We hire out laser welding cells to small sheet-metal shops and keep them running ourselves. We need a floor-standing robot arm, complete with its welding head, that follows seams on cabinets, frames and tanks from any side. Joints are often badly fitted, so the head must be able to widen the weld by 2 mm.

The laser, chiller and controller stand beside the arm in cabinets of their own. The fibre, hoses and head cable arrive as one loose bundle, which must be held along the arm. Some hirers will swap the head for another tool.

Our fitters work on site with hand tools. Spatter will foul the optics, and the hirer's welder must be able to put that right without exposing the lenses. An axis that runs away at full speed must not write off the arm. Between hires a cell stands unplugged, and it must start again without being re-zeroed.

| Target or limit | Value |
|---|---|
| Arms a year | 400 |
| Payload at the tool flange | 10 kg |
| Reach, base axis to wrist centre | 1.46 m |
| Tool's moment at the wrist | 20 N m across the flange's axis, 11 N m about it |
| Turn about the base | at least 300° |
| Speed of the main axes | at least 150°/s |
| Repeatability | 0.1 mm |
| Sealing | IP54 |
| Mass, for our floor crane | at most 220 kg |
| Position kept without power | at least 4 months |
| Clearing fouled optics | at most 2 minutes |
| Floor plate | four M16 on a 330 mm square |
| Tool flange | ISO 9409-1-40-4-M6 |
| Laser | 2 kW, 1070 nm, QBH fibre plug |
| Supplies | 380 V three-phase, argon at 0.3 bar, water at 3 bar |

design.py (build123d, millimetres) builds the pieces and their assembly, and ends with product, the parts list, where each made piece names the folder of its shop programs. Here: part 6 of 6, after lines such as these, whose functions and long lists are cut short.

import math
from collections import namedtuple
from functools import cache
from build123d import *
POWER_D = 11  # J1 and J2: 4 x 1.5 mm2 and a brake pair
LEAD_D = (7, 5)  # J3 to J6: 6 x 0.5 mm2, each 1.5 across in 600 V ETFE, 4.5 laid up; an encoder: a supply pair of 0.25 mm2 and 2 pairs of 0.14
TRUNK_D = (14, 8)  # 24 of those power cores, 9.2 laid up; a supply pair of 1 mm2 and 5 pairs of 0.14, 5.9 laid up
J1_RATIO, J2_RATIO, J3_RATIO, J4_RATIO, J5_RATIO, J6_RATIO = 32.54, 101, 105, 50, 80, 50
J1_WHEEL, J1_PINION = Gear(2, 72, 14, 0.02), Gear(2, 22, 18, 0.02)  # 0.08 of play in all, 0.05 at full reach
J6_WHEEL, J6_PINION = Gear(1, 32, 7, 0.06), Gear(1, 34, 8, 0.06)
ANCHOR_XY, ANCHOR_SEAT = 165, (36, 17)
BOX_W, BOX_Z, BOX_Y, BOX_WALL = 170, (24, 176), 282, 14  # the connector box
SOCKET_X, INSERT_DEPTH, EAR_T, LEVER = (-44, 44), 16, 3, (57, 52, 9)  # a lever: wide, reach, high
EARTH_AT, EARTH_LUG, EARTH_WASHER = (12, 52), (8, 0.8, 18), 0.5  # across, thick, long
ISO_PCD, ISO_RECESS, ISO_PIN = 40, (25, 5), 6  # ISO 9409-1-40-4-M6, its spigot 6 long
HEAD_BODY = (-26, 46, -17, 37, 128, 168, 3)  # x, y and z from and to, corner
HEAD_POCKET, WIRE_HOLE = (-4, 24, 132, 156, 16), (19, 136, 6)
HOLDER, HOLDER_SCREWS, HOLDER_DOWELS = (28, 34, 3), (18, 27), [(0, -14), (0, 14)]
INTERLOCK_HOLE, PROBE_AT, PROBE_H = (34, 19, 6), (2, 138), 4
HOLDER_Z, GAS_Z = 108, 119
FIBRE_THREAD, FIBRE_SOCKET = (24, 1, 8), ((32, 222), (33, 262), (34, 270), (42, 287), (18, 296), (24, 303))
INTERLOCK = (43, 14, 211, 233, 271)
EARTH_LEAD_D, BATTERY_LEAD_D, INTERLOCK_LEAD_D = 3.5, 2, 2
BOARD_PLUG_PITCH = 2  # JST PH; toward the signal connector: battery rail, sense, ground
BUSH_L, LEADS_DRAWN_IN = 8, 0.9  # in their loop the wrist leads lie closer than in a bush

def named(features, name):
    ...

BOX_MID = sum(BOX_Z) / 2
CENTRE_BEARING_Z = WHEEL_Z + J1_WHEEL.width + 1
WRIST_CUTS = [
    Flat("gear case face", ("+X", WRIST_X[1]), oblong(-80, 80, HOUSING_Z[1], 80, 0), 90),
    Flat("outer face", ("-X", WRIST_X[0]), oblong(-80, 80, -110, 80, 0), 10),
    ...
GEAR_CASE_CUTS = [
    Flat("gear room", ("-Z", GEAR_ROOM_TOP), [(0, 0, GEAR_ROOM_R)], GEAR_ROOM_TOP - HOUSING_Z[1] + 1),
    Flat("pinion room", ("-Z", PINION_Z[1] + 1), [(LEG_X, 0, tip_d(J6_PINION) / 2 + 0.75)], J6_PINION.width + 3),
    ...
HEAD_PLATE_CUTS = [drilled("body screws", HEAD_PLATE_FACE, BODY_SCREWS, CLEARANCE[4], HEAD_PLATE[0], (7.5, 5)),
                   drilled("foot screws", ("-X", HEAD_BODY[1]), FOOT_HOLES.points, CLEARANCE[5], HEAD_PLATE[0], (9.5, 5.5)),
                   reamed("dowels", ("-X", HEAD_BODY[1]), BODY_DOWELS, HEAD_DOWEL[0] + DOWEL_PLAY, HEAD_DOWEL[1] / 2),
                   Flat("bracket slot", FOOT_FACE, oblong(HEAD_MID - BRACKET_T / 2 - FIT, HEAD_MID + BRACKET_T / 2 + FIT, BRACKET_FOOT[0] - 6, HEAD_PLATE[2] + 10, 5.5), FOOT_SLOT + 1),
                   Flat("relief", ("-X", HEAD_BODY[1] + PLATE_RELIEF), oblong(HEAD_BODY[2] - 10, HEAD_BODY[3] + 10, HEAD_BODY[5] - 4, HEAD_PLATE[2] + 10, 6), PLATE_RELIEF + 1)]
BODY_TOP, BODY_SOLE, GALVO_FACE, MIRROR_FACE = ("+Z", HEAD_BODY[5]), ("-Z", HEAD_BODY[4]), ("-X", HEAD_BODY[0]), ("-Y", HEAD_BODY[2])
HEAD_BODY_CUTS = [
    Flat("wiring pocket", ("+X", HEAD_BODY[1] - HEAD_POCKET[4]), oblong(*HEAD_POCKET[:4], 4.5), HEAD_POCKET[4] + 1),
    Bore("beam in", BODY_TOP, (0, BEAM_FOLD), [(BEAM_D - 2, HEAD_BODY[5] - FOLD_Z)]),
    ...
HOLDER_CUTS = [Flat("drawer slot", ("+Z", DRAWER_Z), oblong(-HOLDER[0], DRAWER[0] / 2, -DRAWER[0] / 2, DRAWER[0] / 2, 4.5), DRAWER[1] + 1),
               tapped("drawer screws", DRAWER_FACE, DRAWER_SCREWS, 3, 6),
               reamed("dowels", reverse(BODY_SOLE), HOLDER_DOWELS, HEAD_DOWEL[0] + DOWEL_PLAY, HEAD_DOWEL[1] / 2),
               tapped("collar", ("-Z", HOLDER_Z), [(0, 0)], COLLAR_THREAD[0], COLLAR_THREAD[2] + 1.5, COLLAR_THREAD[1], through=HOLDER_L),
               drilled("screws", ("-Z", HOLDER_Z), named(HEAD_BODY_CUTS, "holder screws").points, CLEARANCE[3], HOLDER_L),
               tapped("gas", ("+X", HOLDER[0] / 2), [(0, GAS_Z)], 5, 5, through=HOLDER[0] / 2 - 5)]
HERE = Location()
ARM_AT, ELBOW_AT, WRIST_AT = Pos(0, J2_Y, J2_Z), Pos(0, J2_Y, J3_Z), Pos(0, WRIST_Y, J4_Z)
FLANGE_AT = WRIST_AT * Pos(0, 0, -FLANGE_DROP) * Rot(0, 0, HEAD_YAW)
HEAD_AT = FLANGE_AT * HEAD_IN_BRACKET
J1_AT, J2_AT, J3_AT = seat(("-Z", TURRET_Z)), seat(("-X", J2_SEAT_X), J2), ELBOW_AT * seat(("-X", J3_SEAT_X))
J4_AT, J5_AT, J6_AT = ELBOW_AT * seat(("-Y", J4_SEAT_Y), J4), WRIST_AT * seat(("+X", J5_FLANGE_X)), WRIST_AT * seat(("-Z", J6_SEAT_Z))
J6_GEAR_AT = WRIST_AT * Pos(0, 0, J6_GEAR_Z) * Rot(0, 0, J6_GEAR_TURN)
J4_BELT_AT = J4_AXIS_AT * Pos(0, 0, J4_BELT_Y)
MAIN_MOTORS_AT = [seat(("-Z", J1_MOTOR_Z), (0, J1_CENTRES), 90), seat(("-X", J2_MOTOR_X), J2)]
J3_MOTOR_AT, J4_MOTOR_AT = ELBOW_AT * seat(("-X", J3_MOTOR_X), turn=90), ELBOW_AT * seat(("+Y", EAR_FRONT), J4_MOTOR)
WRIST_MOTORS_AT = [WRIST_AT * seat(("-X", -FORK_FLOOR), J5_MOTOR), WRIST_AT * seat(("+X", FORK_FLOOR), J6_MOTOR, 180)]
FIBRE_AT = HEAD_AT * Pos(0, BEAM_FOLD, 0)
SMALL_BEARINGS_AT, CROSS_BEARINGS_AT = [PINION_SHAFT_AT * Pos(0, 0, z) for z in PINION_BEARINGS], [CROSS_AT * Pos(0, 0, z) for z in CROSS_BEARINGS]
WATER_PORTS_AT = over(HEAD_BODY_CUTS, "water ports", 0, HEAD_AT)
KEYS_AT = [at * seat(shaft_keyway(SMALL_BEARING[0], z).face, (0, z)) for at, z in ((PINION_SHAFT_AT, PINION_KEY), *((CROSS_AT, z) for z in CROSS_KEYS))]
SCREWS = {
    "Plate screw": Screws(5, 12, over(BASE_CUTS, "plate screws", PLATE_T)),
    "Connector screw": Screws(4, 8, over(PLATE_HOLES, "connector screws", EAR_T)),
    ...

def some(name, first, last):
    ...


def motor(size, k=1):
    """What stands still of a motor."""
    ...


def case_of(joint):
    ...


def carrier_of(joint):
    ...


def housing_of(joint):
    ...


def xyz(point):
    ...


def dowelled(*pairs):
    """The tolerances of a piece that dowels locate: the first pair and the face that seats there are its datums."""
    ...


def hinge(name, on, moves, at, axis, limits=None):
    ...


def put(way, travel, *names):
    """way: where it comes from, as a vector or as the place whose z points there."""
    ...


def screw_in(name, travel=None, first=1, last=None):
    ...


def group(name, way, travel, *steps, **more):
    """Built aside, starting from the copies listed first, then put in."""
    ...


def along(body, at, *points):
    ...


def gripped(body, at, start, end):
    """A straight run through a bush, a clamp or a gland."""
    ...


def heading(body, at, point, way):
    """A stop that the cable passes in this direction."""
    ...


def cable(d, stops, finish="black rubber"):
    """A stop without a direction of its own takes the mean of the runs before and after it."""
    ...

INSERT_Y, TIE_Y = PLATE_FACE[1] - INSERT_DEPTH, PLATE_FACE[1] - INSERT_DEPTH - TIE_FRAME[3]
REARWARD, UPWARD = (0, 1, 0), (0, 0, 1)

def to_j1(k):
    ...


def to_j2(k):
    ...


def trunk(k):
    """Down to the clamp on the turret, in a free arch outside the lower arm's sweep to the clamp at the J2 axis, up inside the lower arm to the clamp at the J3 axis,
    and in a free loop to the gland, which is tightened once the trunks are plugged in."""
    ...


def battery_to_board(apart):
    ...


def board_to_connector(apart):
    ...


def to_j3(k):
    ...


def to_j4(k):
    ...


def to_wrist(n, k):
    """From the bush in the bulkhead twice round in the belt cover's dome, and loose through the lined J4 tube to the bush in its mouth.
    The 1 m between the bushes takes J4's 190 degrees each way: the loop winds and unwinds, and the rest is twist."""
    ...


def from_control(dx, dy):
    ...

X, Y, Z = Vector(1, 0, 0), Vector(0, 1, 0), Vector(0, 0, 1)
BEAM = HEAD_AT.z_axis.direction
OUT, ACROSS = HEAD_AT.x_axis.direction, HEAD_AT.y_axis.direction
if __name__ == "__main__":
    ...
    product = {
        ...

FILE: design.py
        # The ranges are the controller's. Hard stops lie beyond them, at 170 each way on J1, at -95 and 160 on J2, and at -155 and 91 on J3. J3 is counted from the lower arm:
        # with J2 it lets the forearm point from 175 down to 240 up. The controller also keeps the head from the forearm, the turret and the floor:
        # with this head and its fibre on, it ends J5 at -175.
        "joints": [
            hinge("J1", "base", "turret", J1_AT, Z, [-167, 167]), hinge("J2", "turret", "lower arm", J2_AT, X, [-90, 155]), hinge("J3", "lower arm", "elbow", J3_AT, X, [-150, 85]),
            hinge("J4", "elbow", "forearm", J4_AT, Y, [-190, 190]), hinge("J5", "forearm", "wrist", WRIST_AT, X, [-195, 40]), hinge("J6", "wrist", "flange", J6_AT, Z, [-360, 360]),
            hinge("J1 centre", "turret", "J1 centre", Pos(0, 0, CENTRE_BEARING_Z), Z), hinge("J1 rotor", "turret", "J1 rotor", MAIN_MOTORS_AT[0], Z),
            hinge("J2 rotor", "turret", "J2 rotor", MAIN_MOTORS_AT[1], X), hinge("J3 rotor", "elbow", "J3 rotor", J3_MOTOR_AT, X),
            hinge("J4 input", "elbow", "J4 input", J4_BELT_AT, Y), hinge("J4 rotor", "elbow", "J4 rotor", J4_MOTOR_AT, Y),
            hinge("J5 input", "forearm", "J5 input", J5_AT, X), hinge("J5 rotor", "forearm", "J5 rotor", WRIST_MOTORS_AT[0], X),
            hinge("J6 input", "wrist", "J6 input", J6_GEAR_AT, Z), hinge("J6 pinion", "wrist", "J6 pinion", SMALL_BEARINGS_AT[1], Z),
            hinge("J6 cross", "wrist", "J6 cross", CROSS_BEARINGS_AT[0], X), hinge("J6 rotor", "forearm", "J6 rotor", WRIST_MOTORS_AT[1], X),
        ],
        "couples": [
            {"follows": "J1 centre", "drive": "J1", "ratio": -J1_RATIO, "between": ["J1 centre hub-1", "J1 crankshaft-1"], "unit": True},
            {"follows": "J1 rotor", "drive": "J1 centre", "ratio": -J1_WHEEL.teeth / J1_PINION.teeth, "between": ["J1 pinion-1", "J1 centre gear-1"]},
            {"follows": "J2 rotor", "drive": "J2", "ratio": J2_RATIO, "between": ["J2 input gear-1", "J2 crankshaft-1"], "unit": True},
            {"follows": "J3 rotor", "drive": "J3", "ratio": -J3_RATIO, "between": ["J3 input gear-1", "J3 crankshaft-1"], "unit": True},
            {"follows": "J4 input", "drive": "J4", "ratio": -J4_RATIO, "between": ["J4 wave generator-1", "J4 flexspline-1"], "unit": True},
            {"follows": "J4 rotor", "drive": "J4 input", "between": ["J4 motor pulley-1", "J4 pulley-1"], "belt": "J4 belt-1"},
            {"follows": "J5 input", "drive": "J5", "ratio": -J5_RATIO, "between": ["J5 wave generator-1", "J5 flexspline-1"], "unit": True},
            {"follows": "J5 rotor", "drive": "J5 input", "between": ["J5 motor pulley-1", "J5 pulley-1"], "belt": "J5 belt-1"},
            {"follows": "J6 input", "drive": "J6", "ratio": -J6_RATIO, "between": ["J6 wave generator-1", "J6 flexspline-1"], "unit": True},
            {"follows": "J6 pinion", "drive": "J6 input", "ratio": -J6_WHEEL.teeth / J6_PINION.teeth, "between": ["Pinion shaft-1", "J6 gear-1"]},
            {"follows": "J6 cross", "drive": "J6 pinion", "ratio": 1, "between": ["Cross mitre gear-1", "Mitre gear-1"]},
            {"follows": "J6 rotor", "drive": "J6 cross", "between": ["J6 motor pulley-1", "J6 pulley-1"], "belt": "J6 belt-1"},
        ],
        # Each rating is the lesser of the reducer's and of the motor's torque through the gearing at 80 %. At full speed the motors turn at 3000, 2845, 2960, 4180, 2930 and 5830 rpm.
        # The spiral mitres turn with the J6 motor, at 7.6 m/s, and the hardened spur pair at 10.4 m/s, for under a second: the whole travel of J6.
        # Their room is three quarters full of semi-fluid grease, so that a rise of 30 K brings 0.2 bar; its relief valve opens at 0.3.
        "drives": [
            {"joint": "J1", "by": ["Main motor stator-1", "Main motor rotor-1"], "rated": 490, "peak": 1225, "speed": 169, "brake": True},
            {"joint": "J2", "by": ["Main motor stator-2", "Main motor rotor-2"], "rated": 620, "peak": 1860, "speed": 169, "brake": True},
            {"joint": "J3", "by": ["J3 motor stator-1", "J3 motor rotor-1"], "rated": 265, "peak": 800, "speed": 169, "brake": True},
            {"joint": "J4", "by": ["J4 motor stator-1", "J4 motor rotor-1"], "rated": 39, "peak": 98, "speed": 301, "brake": True},
            {"joint": "J5", "by": ["Wrist motor stator-1", "Wrist motor rotor-1"], "rated": 24, "peak": 51, "speed": 220, "brake": True},
            {"joint": "J6", "by": ["Wrist motor stator-2", "Wrist motor rotor-2"], "rated": 11, "peak": 23, "speed": 743, "brake": True, "with": "J5"},
        ],
        "tools": [{"on": "Tool flange-1", "at": xyz(FLANGE_AT.position), "payload_kg": 10}],
        # Supply, all from the controller's cabinet, which takes 380 V three-phase and holds the six drives with their fuses, the safety relay and the stop buttons' circuit:
        #   motor rails, 380 V from each drive by the power connector: J1 and J2 5 A (15 A peak, 1.5 mm2), J3 2.6 A (8 A), J4 1.1 A (3.3 A), J5 and J6 0.6 A (1.8 A), 0.5 mm2; an earth core to each motor, and a lead to the earth screw of the connector plate, whose seat on the base is bare;
        #   brake rail, 24 V 3 A, switched for each axis by its drive and cut by the safety relay, in the same cables;
        #   encoder rail, 5 V 1 A, sensed at the signal connector, and one RS-485 pair for each encoder; the trunk's 1 mm2 pair drops 0.06 V at 0.67 A, and the longest lead 0.04 V more, which leaves 4.9 V;
        #   battery rail, 3.6 V 0.6 mA, from the battery through the battery board to the signal connector, and on in each encoder's cable; the cell is changed from outside, and the board bridges 7 minutes;
        #   a sense lead takes half of that rail's voltage to the signal connector, for the controller's warning of a low cell.
        # J1 and J2 have cables of their own; J3 to J6 share the two trunk cables to the junction block. A stop cuts the motor rails and drops all brakes.
        # The laser source's cabinet reaches the head by the control socket, from which leads run to the galvo (15 V 0.7 A), the fibre's interlock (24 V loop) and the temperature probe;
        # that cable, the fibre and the hoses come with the laser as a loose bundle, which the clips on the lower arm, the elbow and the forearm hold;
        # an open loop or a body over 45 C shuts off the beam. Water at 1 l/min takes the head's 60 W and keeps the body within 10 K of it.
        "cables": [
            *(cable(d, way(k)) for way in (to_j1, to_j2) for k, d in enumerate((POWER_D, LEAD_D[1]))),
            *(cable(TRUNK_D[k], trunk(k)) for k in range(2)),
            *(cable(LEAD_D[k], way(k)) for way in (to_j3, to_j4) for k in range(2)),
            *(cable(LEAD_D[k], to_wrist(n, k)) for n in range(2) for k in range(2)),
            *(cable(BATTERY_LEAD_D, battery_to_board(apart), colour) for apart, colour in ((-1.3, "red rubber"), (1.3, "black rubber"))),
            *(cable(BATTERY_LEAD_D, board_to_connector(pin * BOARD_PLUG_PITCH), colour) for pin, colour in ((-1, "red rubber"), (0, "white rubber"), (1, "black rubber"))),
            cable(EARTH_LEAD_D, along("base", HERE, (SOCKET_X[0] - 10, INSERT_Y, BOX_MID - 31), (SOCKET_X[0] - 10, 228, 67), (-46, 221, 57), (-39, 228, 46), (-36, 246, 42))
                  + heading("base", HERE, (EARTH_AT[0] - EARTH_LUG[2], BOX_Y - 2.5, EARTH_AT[1]), (1, 0, 0)), "green rubber"),
            cable(BATTERY_LEAD_D, from_control(3, 0) + along("flange", HEAD_AT, (40, 5, 148), (41, 8, 144), (39, 15, 137), (29, *WIRE_HOLE[:2]), (10, *WIRE_HOLE[:2]), (GALVO_FACE[1], *WIRE_HOLE[:2]))),
            cable(INTERLOCK_LEAD_D, from_control(0.5, 2) + along("flange", HEAD_AT, (33, 2, 151), (34, 9, 147), (35, 16, 150))
                  + gripped("flange", HEAD_AT, *((*INTERLOCK_HOLE[:2], BODY_TOP[1] + z) for z in (-BUSH_L, 0))) + heading("flange", FIBRE_AT, (FIBRE_SOCKET[1][0] / 2 + 6, 0, INTERLOCK[2]), UPWARD)),
            cable(BATTERY_LEAD_D, from_control(0.5, -1) + along("flange", HEAD_AT, (33, -3, 157), (41, -1, 148), (40, 1, 141))
                  + heading("flange", HEAD_AT, (HEAD_BODY[1] - HEAD_POCKET[4] + PROBE_H, *PROBE_AT), (-1, 0, 0))),
        ],
        "order": [
            {"put": ["Base-1"]}, put(Z, 70, "J1 carrier O-ring"),
            *group("turret", Z, 120, ["Turret"], put(-Z, 80, "J1 tube seal"), screw_in("Holding hole plug"), put(-Z, 10, "J1 case O-ring"),
                   *group("J1 reducer", -Z, 70, [*case_of("J1"), *carrier_of("J1"), "J1 centre hub"], put(Z, 40, "J1 centre gear"), screw_in("Centre gear screw"),
                          put(Z, 20, "Centre bearing outer ring", "Centre bearing inner ring")), screw_in("J1 case screw")),
            screw_in("J1 carrier screw", 230), put(-Z, 200, "J1 tube O-ring"), put(-Z, 350, "J1 tube"), screw_in("J1 tube screw", 200), put(-Z, 200, "J1 tube liner"), put(-Z, 20, "Base cover"), screw_in("Base cover screw"),
            put(Z, 120, "Stop pin"), screw_in("Stop set screw"), put(Z, 60, "Stop sleeve"), put(-X, 30, "Drain plug"), put(Z, 60, "J1 cable bush"), put(Z, 20, "Main motor O-ring-1"),
            *group("J1 motor", Z, 80, [*motor("Main", 1), "Main motor rotor-1"], put(-Z, 60, "J1 pinion"), put(-Z, 10, "J1 pinion washer"), screw_in("J1 pinion screw")), screw_in("J1 motor screw", 150),
            put(-X, 50, "J2 case O-ring"), put(-X, 70, *case_of("J2"), *carrier_of("J2")), screw_in("J2 case screw"), put(X, 130, "Main motor O-ring-2"),
            *group("J2 motor", X, 200, [*motor("Main", 2), "Main motor rotor-2"], put(-X, 60, "J2 input gear"), screw_in("J2 gear screw")), screw_in("J2 motor screw", 160),
            put(Z, 30, "Grease nipple-1"), put(X, 160, "Grease nipple-2"), put(-X, 60, "J2 stop pin"), put(-X, 45, "J2 stop sleeve"), put(Z, 40, "Trunk clamp-3"), screw_in("Trunk clamp screw", first=5),
            *group("lower arm", -X, 80, ["Lower arm"], put(X, 40, "Arm O-ring")), screw_in("J2 carrier screw", 80),
            *group("elbow", X, 160, ["Elbow housing"], {"put": ["J3 lead bush-1"], "path": [[0, BUSH_L + 3, 0], [50, 0, 0]]}, put(Y, 35, "Wrist lead bush-1"),
                   put(-X, 45, "Arm stop pin"), put(-X, 30, "Arm stop sleeve"), put(-X, 80, "Junction block"), screw_in("Junction screw", 85),
                   put(-X, 40, "J3 case O-ring"), put(-X, 60, *case_of("J3"), *carrier_of("J3")), screw_in("J3 case screw"), put(X, 50, "J3 motor O-ring"),
                   *group("J3 motor", X, 90, [*motor("J3"), "J3 motor rotor"], put(-X, 45, "J3 input gear"), screw_in("J3 gear screw")), screw_in("J3 motor screw", 180), put(X, 50, "Grease nipple-3"),
                   *group("J4 reducer", -Y, 200, [*housing_of("J4"), "J4 flexspline", "J4 wave generator"], put(Y, 20, "J4 drive shaft"), screw_in("J4 shaft screw")), screw_in("J4 case screw", 35),
                   put(Y, 30, "J4 bearing outer ring", "J4 bearing inner ring"), put(Y, 20, "J4 spacer"), put(Y, 20, "J4 pulley"), screw_in("J4 pulley screw"), put(Y, 20, "J4 slider"), put(X, 25, "J4 lead bush"),
                   *group("J4 motor", -Y, 45, [*motor("J4"), "J4 motor rotor"], put(Y, 30, "J4 motor pulley"), screw_in("J4 set screw")), screw_in("J4 motor screw", 145),
                   {"put": ["J4 belt-1"], "in_place": "wound"}, screw_in("Tension screw"), put(Y, 50, "Harness gland")),
            screw_in("J3 carrier screw", 70), put(-X, 45, "Grease plug"), put(-X, 45, *some("Trunk clamp", 1, 2)), screw_in("Trunk clamp screw", last=4),
            *group("forearm", -Y, 225, ["Forearm"], *group("J4 tube", Y, 30, ["J4 tube"], put(Y, 215, "J4 tube O-ring"), put(-Y, 20, "Wrist lead bush-2"), put(Y, 215, "J4 tube liner"))), screw_in("J4 output screw", 430),
            *group("lead spool", Y, 20, ["Lead spool"], put(SCREWS["Spool set screw"].places[0], 10, "Spool insert")), screw_in("Spool set screw"),
            put(-X, 50, *housing_of("J5"), "J5 flexspline", "J5 wave generator"), screw_in("J5 case screw"),
            {"put": ["Wrist body-1"], "path": [[16, 0, 0], [0, -140, 0]]}, screw_in("J5 output screw", 25), put(X, 15, "Wrist cap"),
            *group("gear case", -Y, 140, ["Gear case"], put(Z, 20, "J6 tube seal"), put(-Z, 25, "Small bearing outer ring-1", "Small bearing inner ring-1"), put(-Z, 70, "Pinion shaft"),
                   put(Z, 80, "Pinion shaft spacer"), put(Z, 55, "Small bearing outer ring-2", "Small bearing inner ring-2"), put(Z, 50, "Mitre shim-1"),
                   {"put": ["Key-1"], "path": [xyz(3 * KEYS_AT[0].z_axis.direction), [0, 0, 45]]}, put(Z, 50, "Mitre gear-1"), put(Z, 35, "Shaft end washer-1"), screw_in("Shaft end screw", 45, 1, 1), put(Z, 10, "Gear case cap"),
                   put(Z, 20, "Relief valve"), put(Y, 20, "Grease nipple-4")),
            put(-Z, 35, "Gear case dowel"), screw_in("Gear case screw", 35), put(-Z, 20, "J6 case O-ring"),
            *group("J6 reducer", -Z, 45, [*housing_of("J6"), "J6 flexspline", "J6 wave generator"], put(Z, 15, "J6 gear"), screw_in("J6 gear screw")), screw_in("J6 case screw"),
            *group("tool flange", -Z, 75, ["Tool flange"], put(Z, 25, "J6 tube"), put(Z, 75, "Flange O-ring")), screw_in("Flange screw", 28),
            *group("trunnion", X, 50, ["Trunnion"], put(X, 15, "Cross shaft seal"), put(-X, 20, "Cross bearing outer ring-1", "Cross bearing inner ring-1"), put(X, 35, "Cross shaft"),
                   put(X, 20, "Cross bearing outer ring-2", "Cross bearing inner ring-2"), put(-X, 15, "Mitre shim-2"), put(KEYS_AT[1], 30, "Key-2"), put(-X, 15, "Cross mitre gear-1"),
                   put(-X, 10, "Shaft end washer-3"), screw_in("Shaft end screw", 20, 3, 3),
                   put(KEYS_AT[2], 30, "Key-3"), put(X, 20, "J6 pulley"), put(X, 10, "Shaft end washer-2"), screw_in("Shaft end screw", 20, 2, 2),
                   lead=-140, at=xyz(WRIST_AT.position)),  # it is turned as it goes in, so that the spiral teeth run into mesh
            put(X, 35, "Wrist bearing outer ring", "Wrist bearing inner ring"), screw_in("Trunnion screw", 40), put(X, 25, "Circlip"),
            put(-X, 20, "J5 pulley"), put(-X, 10, "J5 pulley washer"), screw_in("J5 pulley screw"),
            *(step for k, (joint, way) in enumerate((("J5", -X), ("J6", X)), 1) for step in (
                *group(joint + " motor", way, 130, [*motor("Wrist", k)[:3], f"Wrist motor rotor-{k}"], put(way, 30, f"Motor plate-{k}"), screw_in("Wrist motor screw", 110, 4 * k - 3, 4 * k),
                       put(way, 30, joint + " motor pulley"), screw_in("Wrist set screw", 50, k, k)),
                {"put": [joint + " belt-1"], "in_place": "wound"}, screw_in("Motor plate screw", 25, 4 * k - 3, 4 * k))),
            put(-X, 30, "Left fork cover"), screw_in("Fork cover screw", 35, 1, 6), put(X, 30, "Right fork cover"), screw_in("Fork cover screw", 35, 7, 12),
            put(-Z, 100, *some("Wrist motor plug", 1, 4)), put(-Z, 100, "Belly cover"), screw_in("Belly screw", 60), put(Y, 45, "Belt cover"), screw_in("Belt cover screw", 30),
            put(-X, 20, "Side cover"), screw_in("Side cover screw"), put(-X, 50, *some("Bundle clip", 1, 2)), screw_in("Bundle clip screw", last=2), put(Z, 50, *some("Bundle clip", 3, 4)), screw_in("Bundle clip screw", first=3), put(X, 50, "Battery holder"), put(X, 60, "Battery"), put(X, 20, "Battery cap"),
            *group("connector plate", Y, 55, ["Connector plate"], put(Y, 20, "Standoff"), put(Y, 50, "Power connector", "Signal connector"), screw_in("Connector screw", 40),
                   put(-Y, 20, "Battery board"), screw_in("Board screw"), put(-Y, 10, "Earth lug"), put(-Y, 10, "Earth washer"), screw_in("Earth screw")), screw_in("Plate screw", 45),
            *group("bracket", -Z, 20, ["Head adapter"], put(Z, 20, "Flange pin"), put(-Z, 20, "Head bracket"), screw_in("Bracket screw")), screw_in("Adapter screw", 120), put(-OUT, 20, "Head plate"), screw_in("Foot screw"),
            *group("head", -OUT, 30, ["Head body"], put(-ACROSS, 10, "Head dowel-1"), put(-BEAM, 10, *some("Head dowel", 2, 3)), put(OUT, 10, *some("Head dowel", 4, 5)),
                   screw_in("Water plug"), put(ACROSS, 10, "Water fitting"), put(OUT, 30, "Temperature probe"), put(BEAM, 15, "Interlock bush"),
                   put(-ACROSS, 30, "Fold mirror"), screw_in("Mirror screw"), put(-ACROSS, 10, "Hose clip"), screw_in("Clip screw"),
                   put(-OUT, 40, "Galvo", "Galvo mirror"), screw_in("Galvo screw", 45), put(BEAM, 15, "Control socket"),
                   put(-BEAM, 15, "Focus lens"), put(-BEAM, 10, "Lens O-ring-2"),                    *group("lens retainer", -BEAM, 10, ["Lens retainer"], put(BEAM, 10, "Inner window"), put(BEAM, 10, "Inner O-ring")),
                   *group("lens holder", -BEAM, 15, ["Lens holder"], put(OUT, 10, "Gas fitting")), screw_in("Holder screw"),
                   *group("window drawer", -OUT, 40, ["Window drawer"], put(BEAM, 10, "Window"), put(BEAM, 10, "Window seal")), put(-OUT, 15, "Drawer screw"),
                   *group("collimator", BEAM, 50, ["Collimator block"], put(-BEAM, 10, "Collimating lens"), put(-BEAM, 10, "Lens O-ring-1")), screw_in("Collimator screw", 55),
                   put(BEAM, 15, "Socket ring", "Socket barrel", "Socket nut"), put(-BEAM, 12, "Collar"), put(-BEAM, 15, "Nozzle tube"),
                   *group("nozzle", -BEAM, 15, ["Nozzle cone"], put(BEAM, 15, "Focus shim")), put(-BEAM, 12, "Nozzle tip")),
            screw_in("Head plate screw"),
        ],
        "show": [
            {"move": {"J1": -50, "J2": 25, "J3": 5, "J4": 0, "J5": -30, "J6": -60}, "seconds": 1.4},
            {"move": {"J1": -15, "J2": 34, "J3": -6, "J4": 12, "J5": -28, "J6": -25}, "seconds": 1.5, "steady": True},
            {"move": {"J1": 20, "J2": 25, "J3": 5, "J4": -25, "J5": -30, "J6": 100}, "seconds": 1.5, "steady": True},
            {"move": {"J1": 120, "J2": -20, "J3": -25, "J4": 70, "J5": -80, "J6": 310}, "seconds": 1.6},
            {"move": {"J1": 0, "J2": 0, "J3": 0, "J4": 0, "J5": 0, "J6": 0}, "seconds": 1.6},
        ],
        "tolerances": {
            "Wrist body": dowelled(named(WRIST_CUTS, "gear case dowels")), "Gear case": dowelled(named(GEAR_CASE_CUTS, "dowels")),
            "Head body": dowelled(named(HEAD_BODY_CUTS, "plate dowels"), named(HEAD_BODY_CUTS, "holder dowels")),
            "Head plate": dowelled(named(HEAD_PLATE_CUTS, "dowels")), "Lens holder": dowelled(named(HOLDER_CUTS, "dowels")),
        },
        "stands": False,
        "mounted": ["Base-1"],
        "spec": {
            "grams": 172000,
            "volts": 380,
            "ip": 54,  # the room of the two wrist motors, which are IP65, is open to the scoop
            "mates": [["Tool flange-1", f"PCD {ISO_PCD}"], ["Base-1", f"holes {2 * ANCHOR_XY}"]],
            "loads": [{"joint": joint, "newton_metres": moment} for joint, moment in (("J4", 20), ("J5", 20), ("J6", 11))],
            "flows": [{"of": "argon", "bar": 0.3, "in": xyz((HEAD_AT * Pos(HOLDER[0] / 2 + 10, 0, GAS_Z)).position), "out": xyz((HEAD_AT * Pos(0, 0, 2)).position), "bore": 1.8},
                      {"of": "water", "bar": 3, **{end: xyz((port * Pos(0, 0, 10)).position) for end, port in zip(("in", "out"), WATER_PORTS_AT)}, "bore": 2}],
        },
    }
